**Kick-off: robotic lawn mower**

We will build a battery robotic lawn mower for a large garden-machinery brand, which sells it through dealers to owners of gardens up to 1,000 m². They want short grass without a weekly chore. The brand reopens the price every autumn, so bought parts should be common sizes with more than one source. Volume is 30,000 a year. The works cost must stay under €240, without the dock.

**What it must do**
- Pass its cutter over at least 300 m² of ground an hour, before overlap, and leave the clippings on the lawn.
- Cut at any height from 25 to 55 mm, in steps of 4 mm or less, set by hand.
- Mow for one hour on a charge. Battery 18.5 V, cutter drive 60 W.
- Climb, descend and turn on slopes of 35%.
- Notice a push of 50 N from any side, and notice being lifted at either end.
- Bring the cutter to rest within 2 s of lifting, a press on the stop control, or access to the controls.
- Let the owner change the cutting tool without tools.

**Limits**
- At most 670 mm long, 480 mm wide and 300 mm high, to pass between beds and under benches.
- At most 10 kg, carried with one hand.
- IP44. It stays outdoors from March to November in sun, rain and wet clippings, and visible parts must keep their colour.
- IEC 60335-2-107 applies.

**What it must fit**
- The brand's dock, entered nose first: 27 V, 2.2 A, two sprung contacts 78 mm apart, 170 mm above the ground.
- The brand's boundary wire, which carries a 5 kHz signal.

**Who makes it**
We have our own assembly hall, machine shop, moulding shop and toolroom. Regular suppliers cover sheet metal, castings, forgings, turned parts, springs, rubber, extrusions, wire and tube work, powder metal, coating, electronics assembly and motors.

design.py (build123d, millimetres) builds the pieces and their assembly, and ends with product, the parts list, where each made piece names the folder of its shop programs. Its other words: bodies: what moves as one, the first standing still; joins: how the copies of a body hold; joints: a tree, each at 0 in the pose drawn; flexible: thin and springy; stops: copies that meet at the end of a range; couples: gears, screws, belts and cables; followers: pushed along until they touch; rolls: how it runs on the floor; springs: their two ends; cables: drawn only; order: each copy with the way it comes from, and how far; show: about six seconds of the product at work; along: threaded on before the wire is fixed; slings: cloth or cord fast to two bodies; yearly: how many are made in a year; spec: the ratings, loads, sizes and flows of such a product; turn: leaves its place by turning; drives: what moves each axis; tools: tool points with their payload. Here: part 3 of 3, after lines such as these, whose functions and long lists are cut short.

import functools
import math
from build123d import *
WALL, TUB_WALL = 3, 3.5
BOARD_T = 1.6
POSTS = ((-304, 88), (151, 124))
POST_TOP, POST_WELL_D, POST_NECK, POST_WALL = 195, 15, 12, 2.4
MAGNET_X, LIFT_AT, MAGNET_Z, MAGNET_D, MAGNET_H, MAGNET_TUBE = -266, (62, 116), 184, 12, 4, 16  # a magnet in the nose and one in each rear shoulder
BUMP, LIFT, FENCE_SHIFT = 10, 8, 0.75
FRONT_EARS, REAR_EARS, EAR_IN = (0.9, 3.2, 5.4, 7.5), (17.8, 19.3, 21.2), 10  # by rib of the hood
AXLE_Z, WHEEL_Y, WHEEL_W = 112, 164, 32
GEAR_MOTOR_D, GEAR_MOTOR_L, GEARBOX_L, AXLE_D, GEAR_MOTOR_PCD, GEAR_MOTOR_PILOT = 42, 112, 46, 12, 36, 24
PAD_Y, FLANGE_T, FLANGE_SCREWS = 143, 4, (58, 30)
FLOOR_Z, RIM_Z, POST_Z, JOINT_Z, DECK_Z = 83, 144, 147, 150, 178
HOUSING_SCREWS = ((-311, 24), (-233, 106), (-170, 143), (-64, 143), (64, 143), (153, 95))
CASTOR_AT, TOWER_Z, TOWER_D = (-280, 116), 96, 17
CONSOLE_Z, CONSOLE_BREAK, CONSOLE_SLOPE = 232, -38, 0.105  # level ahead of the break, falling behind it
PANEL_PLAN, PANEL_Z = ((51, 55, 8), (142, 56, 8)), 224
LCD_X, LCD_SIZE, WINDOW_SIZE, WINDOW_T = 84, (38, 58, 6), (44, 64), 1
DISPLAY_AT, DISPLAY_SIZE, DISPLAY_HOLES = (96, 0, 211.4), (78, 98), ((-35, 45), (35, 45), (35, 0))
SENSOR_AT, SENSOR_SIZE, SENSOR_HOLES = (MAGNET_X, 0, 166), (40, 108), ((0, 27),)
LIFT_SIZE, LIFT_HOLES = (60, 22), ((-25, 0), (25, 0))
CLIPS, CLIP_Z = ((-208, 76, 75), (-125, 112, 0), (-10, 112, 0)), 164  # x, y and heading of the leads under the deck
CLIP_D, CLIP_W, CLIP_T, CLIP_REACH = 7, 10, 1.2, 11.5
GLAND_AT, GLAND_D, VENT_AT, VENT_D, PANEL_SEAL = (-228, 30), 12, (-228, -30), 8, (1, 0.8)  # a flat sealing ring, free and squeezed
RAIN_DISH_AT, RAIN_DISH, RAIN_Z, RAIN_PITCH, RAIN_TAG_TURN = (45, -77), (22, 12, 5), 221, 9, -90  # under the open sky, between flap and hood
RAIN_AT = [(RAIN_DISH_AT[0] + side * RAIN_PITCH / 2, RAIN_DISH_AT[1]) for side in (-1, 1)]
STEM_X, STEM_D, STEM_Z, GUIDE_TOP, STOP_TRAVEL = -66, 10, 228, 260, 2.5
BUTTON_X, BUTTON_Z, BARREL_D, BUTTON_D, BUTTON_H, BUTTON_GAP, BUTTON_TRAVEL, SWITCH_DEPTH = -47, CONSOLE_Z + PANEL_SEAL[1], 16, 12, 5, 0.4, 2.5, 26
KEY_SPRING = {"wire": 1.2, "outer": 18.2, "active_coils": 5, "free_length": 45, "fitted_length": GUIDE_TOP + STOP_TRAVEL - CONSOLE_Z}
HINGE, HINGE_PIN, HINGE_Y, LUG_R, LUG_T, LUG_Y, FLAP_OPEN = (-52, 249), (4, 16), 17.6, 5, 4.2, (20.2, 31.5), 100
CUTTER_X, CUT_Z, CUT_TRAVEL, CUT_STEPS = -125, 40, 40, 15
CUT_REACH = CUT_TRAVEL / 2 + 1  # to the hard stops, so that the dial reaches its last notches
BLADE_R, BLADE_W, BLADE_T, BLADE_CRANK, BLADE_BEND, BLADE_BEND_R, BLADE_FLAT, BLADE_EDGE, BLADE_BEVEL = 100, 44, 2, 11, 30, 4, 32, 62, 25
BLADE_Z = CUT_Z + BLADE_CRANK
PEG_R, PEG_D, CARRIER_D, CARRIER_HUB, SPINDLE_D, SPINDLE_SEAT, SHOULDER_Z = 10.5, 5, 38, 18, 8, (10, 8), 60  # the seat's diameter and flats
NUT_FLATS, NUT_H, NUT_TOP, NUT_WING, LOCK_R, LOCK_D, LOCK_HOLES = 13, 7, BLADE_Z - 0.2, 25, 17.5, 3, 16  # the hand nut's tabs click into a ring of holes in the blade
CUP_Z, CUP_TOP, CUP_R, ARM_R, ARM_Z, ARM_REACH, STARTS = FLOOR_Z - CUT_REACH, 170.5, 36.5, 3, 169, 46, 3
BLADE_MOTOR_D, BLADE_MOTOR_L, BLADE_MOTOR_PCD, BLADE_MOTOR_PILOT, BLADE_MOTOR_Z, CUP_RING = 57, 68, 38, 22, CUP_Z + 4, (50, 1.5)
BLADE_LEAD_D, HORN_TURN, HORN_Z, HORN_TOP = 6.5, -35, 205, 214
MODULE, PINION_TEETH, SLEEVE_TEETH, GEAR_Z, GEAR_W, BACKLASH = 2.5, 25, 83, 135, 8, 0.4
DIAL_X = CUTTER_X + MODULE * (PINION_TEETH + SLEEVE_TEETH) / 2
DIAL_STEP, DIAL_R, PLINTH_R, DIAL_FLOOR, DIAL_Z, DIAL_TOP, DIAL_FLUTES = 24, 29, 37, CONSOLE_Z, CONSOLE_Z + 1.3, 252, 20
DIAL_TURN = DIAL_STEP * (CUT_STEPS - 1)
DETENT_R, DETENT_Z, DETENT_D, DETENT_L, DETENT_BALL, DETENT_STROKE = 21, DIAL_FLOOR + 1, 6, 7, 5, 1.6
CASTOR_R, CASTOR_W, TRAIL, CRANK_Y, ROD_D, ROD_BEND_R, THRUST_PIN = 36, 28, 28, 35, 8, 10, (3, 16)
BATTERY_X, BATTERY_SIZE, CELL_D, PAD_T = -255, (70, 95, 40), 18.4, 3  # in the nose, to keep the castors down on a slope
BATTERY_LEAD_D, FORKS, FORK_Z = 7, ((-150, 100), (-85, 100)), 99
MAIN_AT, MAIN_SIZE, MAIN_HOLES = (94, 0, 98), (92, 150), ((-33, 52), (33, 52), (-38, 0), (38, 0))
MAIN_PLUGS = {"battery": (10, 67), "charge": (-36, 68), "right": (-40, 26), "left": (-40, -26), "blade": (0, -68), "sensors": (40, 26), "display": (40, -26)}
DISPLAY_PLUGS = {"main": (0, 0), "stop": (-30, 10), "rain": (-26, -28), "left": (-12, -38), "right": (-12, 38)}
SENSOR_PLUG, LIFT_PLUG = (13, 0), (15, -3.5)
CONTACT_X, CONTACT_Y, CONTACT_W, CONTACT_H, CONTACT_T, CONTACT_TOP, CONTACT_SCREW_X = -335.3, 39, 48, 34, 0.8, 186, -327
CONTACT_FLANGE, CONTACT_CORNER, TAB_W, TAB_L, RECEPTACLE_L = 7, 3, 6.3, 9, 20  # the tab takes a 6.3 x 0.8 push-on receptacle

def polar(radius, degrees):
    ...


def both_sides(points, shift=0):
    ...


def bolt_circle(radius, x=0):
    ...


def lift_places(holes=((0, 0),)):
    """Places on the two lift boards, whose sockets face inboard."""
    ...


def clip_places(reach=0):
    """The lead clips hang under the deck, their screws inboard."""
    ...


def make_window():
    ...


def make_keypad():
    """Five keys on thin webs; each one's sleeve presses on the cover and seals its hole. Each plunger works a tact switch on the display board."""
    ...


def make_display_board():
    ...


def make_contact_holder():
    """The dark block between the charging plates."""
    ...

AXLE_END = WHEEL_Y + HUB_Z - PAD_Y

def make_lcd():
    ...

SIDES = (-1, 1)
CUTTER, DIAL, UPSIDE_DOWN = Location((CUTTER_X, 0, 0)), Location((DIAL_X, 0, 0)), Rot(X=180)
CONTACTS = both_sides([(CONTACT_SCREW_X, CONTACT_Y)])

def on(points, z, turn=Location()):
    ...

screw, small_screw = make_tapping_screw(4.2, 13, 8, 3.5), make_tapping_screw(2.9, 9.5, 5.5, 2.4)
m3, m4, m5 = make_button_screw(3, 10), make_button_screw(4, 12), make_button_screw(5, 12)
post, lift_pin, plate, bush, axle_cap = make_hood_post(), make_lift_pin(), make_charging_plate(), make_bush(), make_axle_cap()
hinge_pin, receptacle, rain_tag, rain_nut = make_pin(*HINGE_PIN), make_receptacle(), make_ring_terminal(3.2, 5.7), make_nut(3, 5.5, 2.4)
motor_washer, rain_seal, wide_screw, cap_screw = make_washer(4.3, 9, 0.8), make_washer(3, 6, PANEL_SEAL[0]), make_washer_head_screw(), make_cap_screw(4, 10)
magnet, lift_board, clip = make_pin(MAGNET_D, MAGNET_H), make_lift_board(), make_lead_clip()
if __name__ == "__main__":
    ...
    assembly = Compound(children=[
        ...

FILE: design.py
        *[place * Pos(Z=SENSOR_AT[2]) * lift_board for place in lift_places()],  # Lift board
        *[place * Pos(Z=SENSOR_AT[2]) * UPSIDE_DOWN * small_screw for place in lift_places(LIFT_HOLES)],  # Lift board screw
        *[place * Pos(Z=CLIP_Z) * UPSIDE_DOWN * clip for place in clip_places()],  # Lead clip
        *[place * Pos(Z=CLIP_Z - 2 * CLIP_T) * UPSIDE_DOWN * wide_screw for place in clip_places(CLIP_REACH)],  # Lead clip screw
        Location(DISPLAY_AT) * make_display_board(),  # Display board-1
        *[place * small_screw for place in on(both_sides(DISPLAY_HOLES, DISPLAY_AT[0]), DISPLAY_AT[2], UPSIDE_DOWN)],  # Display board screw
        Location((LCD_X, 0, DISPLAY_AT[2] + BOARD_T)) * make_lcd(),  # Display-1
        Location((0, 0, DISPLAY_AT[2] + BOARD_T)) * make_keypad(),  # Keypad-1
        Location((LCD_X, 0, PANEL_Z - WINDOW_T)) * make_window(),  # Window-1
        Location() * make_contact_holder(),  # Contact holder-1
        *[place * screw for place in on(CONTACTS, RIM_Z, UPSIDE_DOWN)],  # Contact holder screw
        *[place * plate for place in on(CONTACTS, CONTACT_TOP)],  # Charging plate

        *[place * receptacle for place in on(CONTACTS, CONTACT_TOP)],  # Charging terminal
        *[place * screw for place in on(CONTACTS, CONTACT_TOP + CONTACT_T)],  # Charging plate screw
        *[place * rain_seal for place in on(RAIN_AT, RAIN_Z - 0.1)],  # Rain seal
        *[place * m3 for place in on(RAIN_AT, RAIN_Z + PANEL_SEAL[1])],  # Rain electrode
        *[place * rain_tag for place in on(RAIN_AT, RAIN_Z - WALL, UPSIDE_DOWN * Rot(Z=RAIN_TAG_TURN))],  # Rain terminal
        *[place * rain_nut for place in on(RAIN_AT, RAIN_Z - WALL - 0.75, UPSIDE_DOWN)],  # Rain nut
    ])


# ---------------------------------------------------------------- product

UP, DOWN, AHEAD, BACK, LEFT, RIGHT = [0, 0, 1], [0, 0, -1], [-1, 0, 0], [1, 0, 0], [0, -1, 0], [0, 1, 0]
GREEN, GREY, PALE, BLACK = "#46b42d plastic", "#3b3e42 plastic", "#d3d5d2 plastic", "#1b1c1e plastic"
SCREW, SMALL_SCREW, M4, M5 = ({"bought": name} for name in ("TAPPING 4.2x13", "TAPPING 2.9x9.5", "ISO7380 M4x12", "ISO7380 M5x12"))
WIDE_SCREW = "thread-forming screw for plastics 4.2 x 13, washer head 11"
GEAR_MOTOR = "planetary gear motor 42 mm, 18 V 20 W, 150:1, 40 rpm, 4.5 N m, Hall encoder"
BLADE_MOTOR = "brushless motor 57 mm, 18 V 60 W, 4450 rpm, Hall sensors, thermistor, sealed bearings"
STOP_SWITCH = "panel push button 16 mm, momentary, raised, 3 A, 2 break contacts, sealed"
DETENT = "press-in ball plunger 6 x 7 with collar, stainless, 10 to 18 N"
BUSH = {"bought": "flanged plain bush 8 x 10 x 10, flange 15, plastic", "material": "acetal (POM)", "finish": "dark grey plastic", "grams": 0.55}
AXLE_CAP = {"bought": "push-on axle cap 8 mm, domed, steel", "material": "spring steel", "finish": "zinc steel", "grams": 1.5}
STRIP_SCREWS = 2 * len(FRONT_EARS + REAR_EARS)


def made(name, material, finish):
    return {name: {"folder": name.lower().replace(" ", "_"), "material": material, "finish": finish}}


def unit(name, material, finish, grams, *threads):
    return {"bought": name, "material": material, "finish": finish, "grams": grams, **({"threads": list(threads)} if threads else {})}


def thread(d, pitch, z0, z1, male=False, xy=(0, 0)):
    return {"male": male, "d": d, "pitch": pitch, "from": [*xy, z0], "to": [*xy, z1]}


def copies(name, last, first=1):
    return [f"{name}-{k}" for k in range(first, last + 1)]


def put(names, way=None, travel=30):
    return {"put": [names] if isinstance(names, str) else names, **({"from": way, "travel": travel} if way else {})}


def group(name, way, travel, *steps):
    return [{"group": name, "steps": list(steps)}, put("@" + name, way, travel)]


def hinge(name, on, at, axis, **more):
    return {"name": name, "type": "hinge", "on": on, "moves": name, "at": list(at), "axis": axis, **more}


def slide(name, at, axis, low, high, **more):
    return {"name": name, "type": "slide", "on": "chassis", "moves": name, "at": list(at), "axis": axis, "range": [low, high], **more}


def lead(d, finish, *points, start="chassis"):
    """A cable through points with their directions; only its start may lie on a moving body."""
    return {"d": d, "finish": finish, "through": [[start if k == 0 else "chassis", list(point), list(way)] for k, (point, way) in enumerate(points)]}


def toward_horn(radius, z):
    x, y = polar(radius, HORN_TURN)
    return CUTTER_X + x, y, z


def loop(x, y, radius, z0, z1, start, quarters):
    """Slack, wound anticlockwise from the angle start."""
    climb = (z1 - z0) / (quarters * radius * math.pi / 2)
    return [((x + dx, y + dy, z0 + (z1 - z0) * k / quarters), (-dy / radius, dx / radius, climb)) for k in range(quarters + 1) for dx, dy in [polar(radius, start + 90 * k)]]


def clipped(aside, rise):
    """A lead's way through the clips, off their middle by so much."""
    return [((x + dx, y + dy, CLIP_Z - CLIP_T - CLIP_D / 2 + rise), (*polar(1, heading), 0)) for x, y, heading in CLIPS for dx, dy in [polar(aside, heading + 90)]]


def up_into(plug, shift=0):
    """The last two points of a lead: under its plug on the display board, and in it."""
    x, y = DISPLAY_PLUGS[plug]
    return [((DISPLAY_AT[0] + x, y + shift, DISPLAY_AT[2] - drop), UP) for drop in (9, 0)]


def into(plug, high=12, shift=0):
    """The last two points of a lead: over its plug on the main board, and in it."""
    x, y = MAIN_PLUGS[plug]
    return [((MAIN_AT[0] + x + shift, y, MAIN_AT[2] + BOARD_T + rise), DOWN) for rise in (high, 0)]


def drive_unit(n, side):
    out, inward = [0, side, 0], [0, -side, 0]
    return [*group(f"drive {n}", out, 130, put(f"Motor flange-{n}"), put(f"Flange ring-{n}", inward), put([f"Gear motor-{n}", f"Gear motor shaft-{n}"], inward, 45),
                   put(copies("Sealing washer", 4 * n, 4 * n - 3), out), put(copies("Gear motor screw, thread lock", 4 * n, 4 * n - 3), out), put(f"Shaft seal-{n}", out)),
            put(copies("Flange screw", 4 * n, 4 * n - 3), out)]


def wheel_steps(n, side):
    out = [0, side, 0]
    return [*group(f"wheel {n}", out, 30, put(f"Rim-{n}"), put(f"Tyre-{n}", out, 40)), put(f"Wheel washer-{n}", out), put(f"Wheel screw, thread lock-{n}", out), put(f"Wheel cover-{n}", out)]


def castor_steps(n):
    return [*group(f"castor wheel {n}", LEFT, 40, put(f"Castor wheel-{n}"), put(f"Wheel bush-{2 * n - 1}", LEFT), put(f"Wheel bush-{2 * n}", RIGHT))[:1],
            *group(f"castor {n}", DOWN, 75, put(f"Castor stem-{n}"), put(f"Thrust pin-{n}", LEFT), put(f"Thrust pin-{n + 2}", BACK), put(f"Thrust washer-{n}", UP, 70), put(f"Axle washer-{n}", LEFT, 45),
                   put(f"@castor wheel {n}", LEFT, 45), put(f"Axle cap-{n}", LEFT)),
            put(f"Stem cap-{n}", UP)]


RAIN_TAIL = polar(13.8, -RAIN_TAG_TURN)
HOOD_TILT = round(math.degrees(LIFT / (POSTS[1][0] - POSTS[0][0])), 1)
BOTH = ((1, "left", -1), (2, "right", 1))

product = {
    "name": "Robotic lawn mower",
    "yearly": 30000,
    "pieces": {
        **made("Hood", "ASA", GREEN), **made("Front strip", "PP", GREY), **made("Rear strip", "PP", GREY), **made("Badge", "ASA", GREEN),
        **made("Hood post", "rubber EPDM", "black rubber"),
        "Lift pin": {"folder": "lift_pin", "material": "stainless steel 304", "finish": "stainless steel", "threads": [thread(5, 0.8, WALL, WALL - 12)]},
        **made("Tub", "PP-GF30", BLACK), **made("Housing seal", "foam", "black foam"), **made("Cover", "ASA", PALE),
        **made("Flap", "PC", "#101318 plastic"), **made("Stop key", "ASA", "#d92b28 plastic"), **made("Key spring", "stainless steel 304", "stainless steel"),
        **made("Window", "PC", "clear"), **made("Keypad", "silicone", "dark grey rubber"),
        **made("Motor flange", "PA6-GF30", BLACK), **made("Rim", "PP-GF30", BLACK), **made("Tyre", "TPE", "black rubber"), **made("Wheel cover", "ASA", PALE),
        **made("Castor stem", "stainless steel 304", "stainless steel"), **made("Castor wheel", "PA6", BLACK),
        **made("Bellows", "rubber EPDM", "black rubber"), **made("Guide drum", "PP-GF30", BLACK), **made("Height sleeve", "acetal (POM)", "white plastic"),
        **made("Motor cup", "PP-GF30", BLACK), **made("Blade shield", "PP-GF30", BLACK), **made("Motor plate", "aluminium A380", "aluminium"), **made("Blade carrier", "sintered steel", "blackened steel"),
        **made("Blade", "steel C45", "blackened steel"), **made("Hand nut", "PA6-GF30", GREY),
        **made("Dial pinion", "PA6", "white plastic"), **made("Height dial", "ABS", GREY),
        **made("Battery holder", "PP-GF30", BLACK), **made("Battery pad", "foam", "dark grey foam"),
        **made("Main board", "FR4", "green plastic"), **made("Sensor board", "FR4", "green plastic"), **made("Display board", "FR4", "green plastic"), **made("Lift board", "FR4", "green plastic"),
        **made("Contact holder", "PA6-GF30", BLACK), **made("Charging plate", "stainless steel 304", "stainless steel"),
        "Gear motor": unit(GEAR_MOTOR, "steel", "zinc steel", 680, *(thread(4, 0.7, 0, -10, xy=hole) for hole in bolt_circle(GEAR_MOTOR_PCD / 2))),
        "Gear motor shaft": unit(GEAR_MOTOR, "steel", "steel", 40, thread(5, 0.8, AXLE_END, AXLE_END - 12)),
        "Blade motor": unit(BLADE_MOTOR, "steel", "blackened steel", 690, *(thread(4, 0.7, 0, 8, xy=hole) for hole in bolt_circle(BLADE_MOTOR_PCD / 2))),
        "Blade motor shaft": unit(BLADE_MOTOR, "steel", "steel", 56, thread(SPINDLE_D, 1.25, CUT_Z, BLADE_Z + BLADE_T, male=True)),
        "Battery": unit("lithium-ion battery pack 18.5 V 6.7 Ah, 5S2P, with protection board, fuse and thermistor", "cells", "blue plastic", 590),
        "Display": unit("graphic LCD 128 x 64 with LED backlight, 3.3 V, 58 x 38", "glass", "#7d8a74 plastic", 22),
        "Stop switch": unit(STOP_SWITCH, "stainless steel 304", "stainless steel", 13.7, thread(BARREL_D, 1, -15, 0, male=True)),
        "Stop button": unit(STOP_SWITCH, "stainless steel 304", "stainless steel", 2.3),
        "Switch nut": unit("panel nut M16 x 1, 18 across flats", "brass", "nickel", 2.4, thread(BARREL_D, 1, 0, 3)),
        "Switch seal": unit("flat sealing ring 16 x 19 x 1, EPDM", "rubber EPDM", "black rubber", 0.1),
        "Detent body": unit(DETENT, "stainless steel 304", "stainless steel", 0.6),
        "Detent ball": unit(DETENT, "hardened steel", "hardened steel", 0.5),
        "Nut insert": unit("moulded-in insert M8, hexagon 13 x 7 with a holding groove", "steel", "zinc steel", 4.6, thread(SPINDLE_D, 1.25, BLADE_Z - NUT_H, BLADE_Z)),
        "Shaft seal": unit("rotary shaft seal 12 x 22 x 7, type A, nbr", "rubber NBR", "black rubber", 4.1),
        "Gland": unit("cable gland M12 x 1.5 with a seal for two 2 mm leads, nylon, IP68", "PA6", "light grey plastic", 3.9, thread(GLAND_D, 1.5, -8, 0, male=True)),
        "Gland nut": unit("hex lock nut M12x1.5, 15 across flats, 2.8 high", "brass", "nickel", 2, thread(GLAND_D, 1.5, 0, 2.8)),
        "Gland seal": unit("flat sealing ring 12 x 15.5 x 1, EPDM", "rubber EPDM", "black rubber", 0.1),
        "Rain seal": unit("flat sealing ring 3 x 6 x 1, EPDM", "rubber EPDM", "black rubber", 0.03),
        "Vent": unit("snap-in membrane vent for an 8 mm hole, IP67", "TPE", "dark grey rubber", 1),
        "Charging terminal": unit("insulated push-on receptacle 6.3 x 0.8, 0.5-1.5 mm2, nickel-plated", "phosphor bronze", "red plastic", 1),
        "Lead clip": {**unit("nylon P-clip 7 mm, 10 wide, M4, black", "PA6", "black plastic", 0.7), "flexible": True},
        "Key spacer": unit("round spacer M5 x 5, bore 5.3, outside 10, nylon", "PA6", "white plastic", 0.3),
        "Flap keeper": unit("large or penny washer ISO7093 M4, 12 x 1, zinc steel", "mild steel", "zinc steel", 0.8),
        **{f"{name} screw": unit(WIDE_SCREW, "steel", "zinc steel", 2.7, thread(4.2, -1.89, 0, -13, male=True)) for name in ("Housing", "Lead clip")},
        "Rain terminal": unit("crimp ring terminal M3, 0.5-1.5 mm2", "copper, tinned", "tin", 0.4),
        "Thrust pin": unit("slotted spring pin ISO 8752 3 x 16, heavy duty", "spring steel", "blackened steel", 0.55),
        "Hinge pin": unit("half-length grooved pin ISO 8745 4 x 16", "stainless steel 304", "stainless steel", 1.6),
        "Key washer": unit("large or penny washer ISO7093 M5, 15 x 1.2, zinc steel", "mild steel", "zinc steel", 1.5),
        "Stem bush": BUSH, "Wheel bush": BUSH, "Stem cap": AXLE_CAP, "Axle cap": AXLE_CAP,
        "Flange ring": {"bought": "ORING 44x2"}, "Dial ring": {"bought": "ORING 14x1.5"}, "Key ring": {"bought": "ORING 8x1.5"}, "Cup ring": {"bought": "ORING 50x1.5"},
        "Sealing washer": {"bought": "NYLON M4"}, "Hood magnet": {"bought": "MAGNET 12x4"}, "Flap magnet": {"bought": "MAGNET 12x4"},
        "Thrust washer": {"bought": "ISO7089 M8"}, "Axle washer": {"bought": "ISO7089 M8"}, "Wheel washer": {"bought": "ISO7089 M5"},
        "Rain electrode": {"bought": "ISO7380 M3x10", "finish": "stainless steel"}, "Rain nut": {"bought": "ISO4032 M3"},
        "Hood washer": {"bought": "ISO7089 M5"}, "Hood spring washer": {"bought": "DIN137 M5"}, "Hood screw": {**M5, "finish": "stainless steel"},
        "Wheel screw, thread lock": M5, "Gear motor screw, thread lock": M4, "Blade motor screw, thread lock": {"bought": "ISO4762 M4x10"}, "Key screw": {"bought": "TAPPING 4.2x16"},
        **{f"{name} screw": SCREW for name in ("Strip", "Flange", "Drum", "Dial", "Holder", "Contact holder", "Charging plate")},
        **{f"{name} board screw": SMALL_SCREW for name in ("Main", "Sensor", "Lift", "Display")},
    },
    "bodies": {
        "chassis": ["Tub-1"],
        "hood": ["Hood-1", "Front strip-1", "Rear strip-1", "Badge-1", *copies("Hood magnet", 3), *copies("Strip screw", STRIP_SCREWS),
                 *(copy for name in ("Lift pin", "Hood washer", "Hood spring washer", "Hood screw") for copy in copies(name, 4))],
        **{f"{side} wheel": [f"{name}-{n}" for name in ("Rim", "Tyre", "Wheel cover", "Wheel washer", "Wheel screw, thread lock", "Gear motor shaft")] for n, side, _ in BOTH},
        **{f"{side} castor": [*(f"{name}-{n}" for name in ("Castor stem", "Thrust pin", "Thrust washer", "Stem cap", "Axle washer", "Axle cap")), f"Thrust pin-{n + 2}"] for n, side, _ in BOTH},
        **{f"{side} castor wheel": [f"Castor wheel-{n}", *copies("Wheel bush", 2 * n, 2 * n - 1)] for n, side, _ in BOTH},
        "dial": ["Height dial-1", "Dial pinion-1", "Dial screw-1"],
        "detent": ["Detent ball-1"],
        "sleeve": ["Height sleeve-1"],
        "cutter": ["Motor cup-1", "Cup ring-1", "Blade motor-1", "Blade shield-1", "Motor plate-1", *copies("Blade motor screw, thread lock", 4)],
        "blade": ["Blade-1", "Blade motor shaft-1", "Blade carrier-1", "Hand nut-1", "Nut insert-1"],
        "flap": ["Flap-1", *copies("Flap magnet", 2)],
        "stop key": ["Stop key-1", "Key ring-1", "Key spacer-1", "Key washer-1", "Key screw-1"],
        "stop button": ["Stop button-1"],
    },
    "joins": [
        ["Badge-1", "Hood-1", "glue"], ["Flap keeper-1", "Cover-1", "glue"], ["Window-1", "Cover-1", "glue"], ["Display-1", "Display board-1", "glue"], ["Battery pad-1", "Battery-1", "glue"],
        ["Vent-1", "Cover-1", "snap"], ["Hand nut-1", "Nut insert-1", "overmould"], ["Detent body-1", "Cover-1", "press"],
        *([magnet, "Hood-1", "glue"] for magnet in copies("Hood magnet", 3)), *([magnet, "Flap-1", "glue"] for magnet in copies("Flap magnet", 2)),
        *([bush, "Tub-1", "press"] for bush in copies("Stem bush", 4)),
        *(join for n in (1, 2) for join in (
            [f"Tyre-{n}", f"Rim-{n}", "overmould"], [f"Wheel cover-{n}", f"Rim-{n}", "snap"], [f"Shaft seal-{n}", f"Motor flange-{n}", "press"], [f"Hinge pin-{n}", "Cover-1", "press"],
            [f"Charging terminal-{n}", f"Charging plate-{n}", "press"],
            *([f"{name}-{n}", f"Castor stem-{n}", "press"] for name in ("Thrust pin", "Stem cap", "Axle cap")), [f"Thrust pin-{n + 2}", f"Castor stem-{n}", "press"],
            *([bush, f"Castor wheel-{n}", "press"] for bush in copies("Wheel bush", 2 * n, 2 * n - 1)))),
    ],
    "joints": [
        *(hinge(f"{side} wheel", "chassis", (0, y * WHEEL_Y, AXLE_Z), LEFT) for _, side, y in BOTH),
        *(hinge(f"{side} castor", "chassis", (CASTOR_AT[0], y * CASTOR_AT[1], TOWER_Z), UP) for _, side, y in BOTH),
        *(hinge(f"{side} castor wheel", f"{side} castor", (CASTOR_AT[0] + TRAIL, y * CASTOR_AT[1], CASTOR_R), LEFT) for _, side, y in BOTH),
        hinge("dial", "chassis", (DIAL_X, 0, DIAL_Z), UP, range=[-DIAL_TURN / 2, DIAL_TURN / 2], holds_by=["Detent ball-1", "Height dial-1"]),
        slide("detent", (DIAL_X - DETENT_R, 0, DETENT_Z), DOWN, 0, DETENT_STROKE),
        hinge("sleeve", "chassis", (CUTTER_X, 0, GEAR_Z), UP),
        slide("cutter", (CUTTER_X, 0, CUP_Z), UP, -CUT_REACH, CUT_REACH),
        hinge("blade", "cutter", (CUTTER_X, 0, BLADE_Z), UP),
        hinge("flap", "chassis", (HINGE[0], 0, HINGE[1]), LEFT, range=[0, FLAP_OPEN], holds_by="hand"),
        slide("stop key", (STEM_X, 0, CONSOLE_Z), DOWN, 0, STOP_TRAVEL),
        slide("stop button", (BUTTON_X, 0, BUTTON_Z), DOWN, 0, BUTTON_TRAVEL),
        # The hood floats: it lifts at the tail, where it is carried; it also shifts 10 to each side and lifts at the nose
        {"name": "hood", "type": "turn-slide", "on": "chassis", "moves": "hood", "at": [POSTS[0][0], 0, POST_TOP], "axis": BACK, "about": LEFT,
         "range": {"slide": [-BUMP, BUMP], "turn": [0, HOOD_TILT]}},
    ],
    "stops": [
        *({"joint": "dial", "at": end * DIAL_TURN / 2, "between": ["Height dial-1", "Cover-1"]} for end in SIDES),
        {"joint": "cutter", "at": -CUT_REACH, "between": ["Motor cup-1", "Guide drum-1"]},
        {"joint": "cutter", "at": CUT_REACH, "between": ["Blade shield-1", "Tub-1"]},
        *({"joint": "flap", "at": end, "between": ["Flap-1", "Cover-1"]} for end in (0, FLAP_OPEN)),
        {"joint": "stop key", "at": 0, "between": ["Key washer-1", "Cover-1"]},
        {"joint": "stop key", "at": STOP_TRAVEL, "between": ["Stop key-1", "Cover-1"]},
        {"joint": "hood.slide", "at": -BUMP, "between": ["Hood-1", "Cover-1"]},
        {"joint": "hood.slide", "at": BUMP, "between": ["Hood-1", "Tub-1"]},
    ],
    "couples": [{"follows": "sleeve", "drive": "dial", "ratio": -PINION_TEETH / SLEEVE_TEETH, "between": ["Height sleeve-1", "Dial pinion-1"]}],
    "followers": [
        {"joint": "cutter", "between": ["Motor cup-1", "Height sleeve-1"], "toward": -1},
        {"joint": "detent", "between": ["Detent ball-1", "Height dial-1"], "toward": -1},
        {"joint": "stop button", "between": ["Stop button-1", "Stop key-1"], "toward": -1},
    ],
    "springs": [
        {"copy": "Key spring-1", "from": ["chassis", [STEM_X, 0, CONSOLE_Z]], "to": ["stop key", [STEM_X, 0, CONSOLE_Z + KEY_SPRING["fitted_length"]]]},
        # The posts are rubber in shear, and the lift pins slide in their necks
        *({"copy": post, "from": ["chassis", [*place, POST_Z]], "to": ["hood", [*place, POST_TOP]]} for post, place in zip(copies("Hood post", 4), both_sides(POSTS))),
    ],
    "slings": [["Bellows-1", "chassis", "cutter"]],
    "rolls": {"along": AHEAD, "wheels": [[f"{side} {kind}", f"{name}-{n}"] for kind, name in (("wheel", "Tyre"), ("castor wheel", "Castor wheel")) for n, side, _ in BOTH]},
    "drives": [
        *({"joint": f"{side} wheel", "by": [f"Gear motor-{n}", f"Gear motor shaft-{n}"], "rated": 4.5, "peak": 6, "speed": 240} for n, side, _ in BOTH),
        {"joint": "blade", "by": ["Blade motor-1", "Blade motor shaft-1"], "rated": 0.13, "peak": 0.35, "speed": 26700},
    ],
    "tools": [{"on": "Blade-1", "at": [CUTTER_X + BLADE_R, 0, CUT_Z], "payload_kg": 0}],
    # Supply rails
    #   VBAT 18.5 V, 6 A (14 A peak), from the pack on 2 x 1.5 mm2, two plug pins a pole and a 15 A fuse
    #   DOCK 27 V, 2.2 A, from the plates; a BQ24650 charges the pack with 2.5 A to 20.8 V, watches its thermistor and needs no controller
    #   VM 18.5 V, from VBAT through a MOSFET that only conducts while the stop key's first break contact is shut and the controller enables it
    #   3.3 V, 1 A, for controller, sensors and display: from the dock, or from VBAT through a latch that the middle key sets and the controller holds
    #   clock, 3.3 V, always on; asleep, the mower draws 0.1 mA
    # Loads and inputs, each on its own keyed plug
    #   wheel motors: a DRV8871 each (1 A on the level, 2.1 A at the rated torque, limited to 2.9 A), which also brakes them; their Hall encoders share the 6-core leads
    #   blade motor: three MOSFET half bridges with FAN3278 gate drivers (4.1 A, 8.5 A peak), which also brake it, on 3 x 0.75 mm2; its Hall sensors and thermistor have six more cores
    #   bump, lift at the nose (Hall sensors) and boundary wire coils: 7-core lead from the sensor board; tilt: on the main board
    #   keys, LCD and flap switch (Hall): on the display board, which also takes the plugs of stop key (4 cores; the controller reads its second contact),
    #   rain electrodes and the two lift boards at the tail (3 cores each), and has a 14-core lead to the main board
    # The three leads from the cover have loops, so that it can be lifted 200 and unplugged.
    "cables": [
        lead(BATTERY_LEAD_D, "red rubber", ((BATTERY_X + BATTERY_SIZE[0] / 2, 32, 108), BACK), ((-197, 55, 106), RIGHT), ((-183, 90, 101), [1, 1, 0]), *(((x, y, FORK_Z), BACK) for x, y in FORKS),
             ((-5, 100, 139), BACK), ((50, 100, 140), BACK), ((83, 82, 144), [0.82, -0.57, 0]), *into("battery", 20)),
        *(lead(4, "black rubber", ((10, y * (PAD_Y - GEAR_MOTOR_L), AXLE_Z), [0, -y, 0]), ((23, y * 17, AXLE_Z + 4), [1, 0, 0.6]), ((40, y * 20, 126), [1, y * 0.45, 0]), *into(side)) for _, side, y in BOTH),
        lead(BLADE_LEAD_D, "black rubber", (toward_horn(14, BLADE_MOTOR_Z + BLADE_MOTOR_L), UP), (toward_horn(-24, 187), UP),  # the bow gives the slack for the cutting height
             *((toward_horn(r, HORN_Z + BLADE_LEAD_D / 2 + rise), (*polar(1, HORN_TURN), 0)) for r, rise in ((3, 5), (CUP_R - 2, 0), (ARM_REACH + 2, 0))),
             ((-40, -50, 196), [1, -0.2, -0.4]), ((35, -68, 150), [1, 0, -0.3]), ((72, -68, 142), BACK), *into("blade", 20), start="cutter"),
        lead(4, "grey rubber", ((SENSOR_AT[0] + SENSOR_PLUG[0] + 6, 0, SENSOR_AT[2] + 4), BACK), ((-217, 28, 161), [0.2, 1, -0.1]), *clipped(-1, 0), ((43, 90, 158), [1, -1, 0]),
             *loop(92, 32, 26, 168, 140, 180, 5), ((122, 15, 132), [0.75, 0.66, -0.5]), *into("sensors")),
        lead(6.5, "grey rubber", *((point, DOWN) for point, _ in up_into("main")[::-1]), *loop(96, -28, 28, 179, 149, 135, 6), *into("display")),
        lead(0.3, "orange plastic", *(((LCD_X, LCD_SIZE[1] / 2 + reach, DISPLAY_AT[2] + BOARD_T + 1), RIGHT) for reach in (0, 8))),  # the LCD's flat tail
        lead(3, "black rubber", ((BUTTON_X, 0, BUTTON_Z - SWITCH_DEPTH - 7), DOWN), ((-36, 10, 186), [0.75, 0.66, 0]), ((DIAL_X, 26, 188), BACK), ((54, 14, 190), [1, -0.3, 0]), *up_into("stop")),
        *(lead(1.2, finish, *(((LIFT_AT[0] + y * LIFT_PLUG[0] + pin, y * reach, SENSOR_AT[2] + 4), [0, -y, 0]) for reach in (LIFT_AT[1] + LIFT_PLUG[1] - 6, 90)),
               ((78 + pin, y * (52 + pin / 2), 190 + pin / 2), [0.4, -y, 0]), *up_into(side, y * pin))
          for _, side, y in BOTH for pin, finish in ((-2 * y, "red rubber"), (0, "black rubber"), (2 * y, "yellow rubber"))),
        *(lead(1.6, "blue rubber", ((x + RAIN_TAIL[0], y + RAIN_TAIL[1], RAIN_Z - WALL - 1.65), RIGHT), ((x + 8, -48, 202), [1, 1, -1]), ((64, -34 - 3 * k, 196), [1, 1, 0]), *up_into("rain", 1 - 2 * k))
          for k, (x, y) in enumerate(RAIN_AT)),
        *(lead(2, finish, ((CONTACT_SCREW_X + CONTACT_FLANGE + 1 + RECEPTACLE_L, y * CONTACT_Y, CONTACT_TOP + CONTACT_T / 2), BACK), ((-262, y * 36, 195), BACK), *turn,
               *(((GLAND_AT[0], GLAND_AT[1] + 1.5 * y, DECK_Z + rise), DOWN) for rise in (22, -8)), ((-222, 43, CLIP_Z - 4.7 + 1.1 * y), [0.4, 0.9, 0]), *clipped(1.9, 1.1 * y), ((46, 92, 158 + 1.1 * y), [1, -1, 0]),
               *loop(92, 32, 22, 168 + 1.1 * y, 144 + 1.1 * y, 180, 7)[:-1], ((100, 62, 135 + 1.1 * y), [-1, 0.35, -0.1]), ((70, 68, 130 + 1.1 * y), AHEAD), *into("charge", 16, -2 * y))
          for y, finish, turn in ((1, "black rubber", [((-238, 32.5, 210), BACK)]), (-1, "red rubber", [((-232, -8, 205), RIGHT), ((-228, 18, 210), RIGHT)]))),
    ],
    "order": [
        put("Tub-1"), put(["Stem bush-1", "Stem bush-3"], UP), put(["Stem bush-2", "Stem bush-4"], DOWN),
        *drive_unit(1, -1), *drive_unit(2, 1),
        put("Bellows-1", UP, 100), put("Guide drum-1", UP, 70), put(copies("Drum screw", 4), UP), put("Height sleeve-1", UP, 80), put("Motor cup-1", UP, 140), put("Cup ring-1", UP, 140),
        put(["Blade motor-1", "Blade motor shaft-1"], UP, 165), put("Blade shield-1", DOWN), put("Motor plate-1", DOWN), put(copies("Blade motor screw, thread lock", 4), DOWN), put("Dial pinion-1", UP),
        put("Battery-1", UP, 80), put("Battery pad-1", UP), put("Battery holder-1", UP, 60), put(copies("Holder screw", 2), UP), put("Main board-1", UP, 60), put(copies("Main board screw", 6), UP),
        *group("contacts", UP, 20, put("Contact holder-1"), put(copies("Charging plate", 2), UP), put(copies("Charging plate screw", 2), UP)),
        put(copies("Contact holder screw", 2), DOWN),
        *(step for n in range(1, 5) for step in group(f"post {n}", UP, 20, put(f"Hood post-{n}"), put(f"Lift pin-{n}", DOWN, 55))),
        put("Housing seal-1", UP),
        {"group": "display", "steps": [put("Display board-1"), put("Display-1", UP)]},
        *group("cover", UP, 105, put("Cover-1"), put(["Window-1", "Flap keeper-1"], UP), put("Keypad-1", DOWN, 80), put("@display", DOWN, 80), put(copies("Display board screw", 5), DOWN),
               put("Sensor board-1", DOWN), put(copies("Sensor board screw", 2), DOWN), put(copies("Lift board", 2), DOWN), put(copies("Lift board screw", 4), DOWN),
               put("Switch seal-1", UP), put(["Stop switch-1", "Stop button-1"], UP, 40), put("Switch nut-1", DOWN, 35),
               put("Key spring-1", UP, 35), *group("key", UP, 45, put("Stop key-1"), put("Key ring-1", DOWN)), put("Key spacer-1", DOWN), put("Key washer-1", DOWN), put("Key screw-1", DOWN),
               put(["Detent body-1", "Detent ball-1"], UP),
               put(copies("Rain seal", 2), UP), put(copies("Rain electrode", 2), UP), put(copies("Rain terminal", 2), DOWN), put(copies("Rain nut", 2), DOWN),
               put(["Gland seal-1", "Vent-1"], UP), put("Gland-1", UP), put("Gland nut-1", DOWN), put(copies("Lead clip", len(CLIPS)), DOWN), put(copies("Lead clip screw", len(CLIPS)), DOWN)),
        put(copies("Housing screw", 2 * len(HOUSING_SCREWS)), UP), put(copies("Charging terminal", 2), BACK, 12),
        put("Dial ring-1", UP), put("Height dial-1", UP), put("Dial screw-1", UP), *group("flap", UP, 50, put("Flap-1"), put(copies("Flap magnet", 2), DOWN)), put("Hinge pin-1", LEFT), put("Hinge pin-2", RIGHT),
        *castor_steps(1), *castor_steps(2), *wheel_steps(1, -1), *wheel_steps(2, 1),
        *group("hood", UP, 230, put("Hood-1"), put("Badge-1", UP), put(copies("Hood magnet", 3), DOWN), put(["Front strip-1", "Rear strip-1"], DOWN), put(copies("Strip screw", STRIP_SCREWS), DOWN)),
        *(put(copies(name, 4), UP, 70) for name in ("Hood washer", "Hood spring washer", "Hood screw")),
        put("Blade carrier-1", DOWN), put("Blade-1", DOWN), *group("hand nut", DOWN, 20, put("Nut insert-1"), put("Hand nut-1", UP)),  # moulded round the insert
    ],
    "show": [
        {"move": {"flap": FLAP_OPEN}, "seconds": 0.8},
        {"move": {"dial": 5 * DIAL_STEP}, "seconds": 0.8},
        {"move": {"flap": 0}, "seconds": 0.6},
        {"move": {"roll": 600, "blade": 3600}, "seconds": 2, "steady": True},
        {"move": {"hood.slide": BUMP, "blade": 4000}, "seconds": 0.3},
        {"move": {"hood.slide": 0, "roll": 300, "left castor": 180, "right castor": 180, "blade": 5800}, "seconds": 1.2},
        {"move": {"hood.turn": HOOD_TILT}, "seconds": 0.3},
        {"move": {"hood.turn": 0, "stop key": STOP_TRAVEL}, "seconds": 0.4},
    ],
    "spec": {"size": [600, 430, 270], "grams": 10000, "volts": 18.5, "watts": 60, "ip": 44, "run_hours": 1},
}
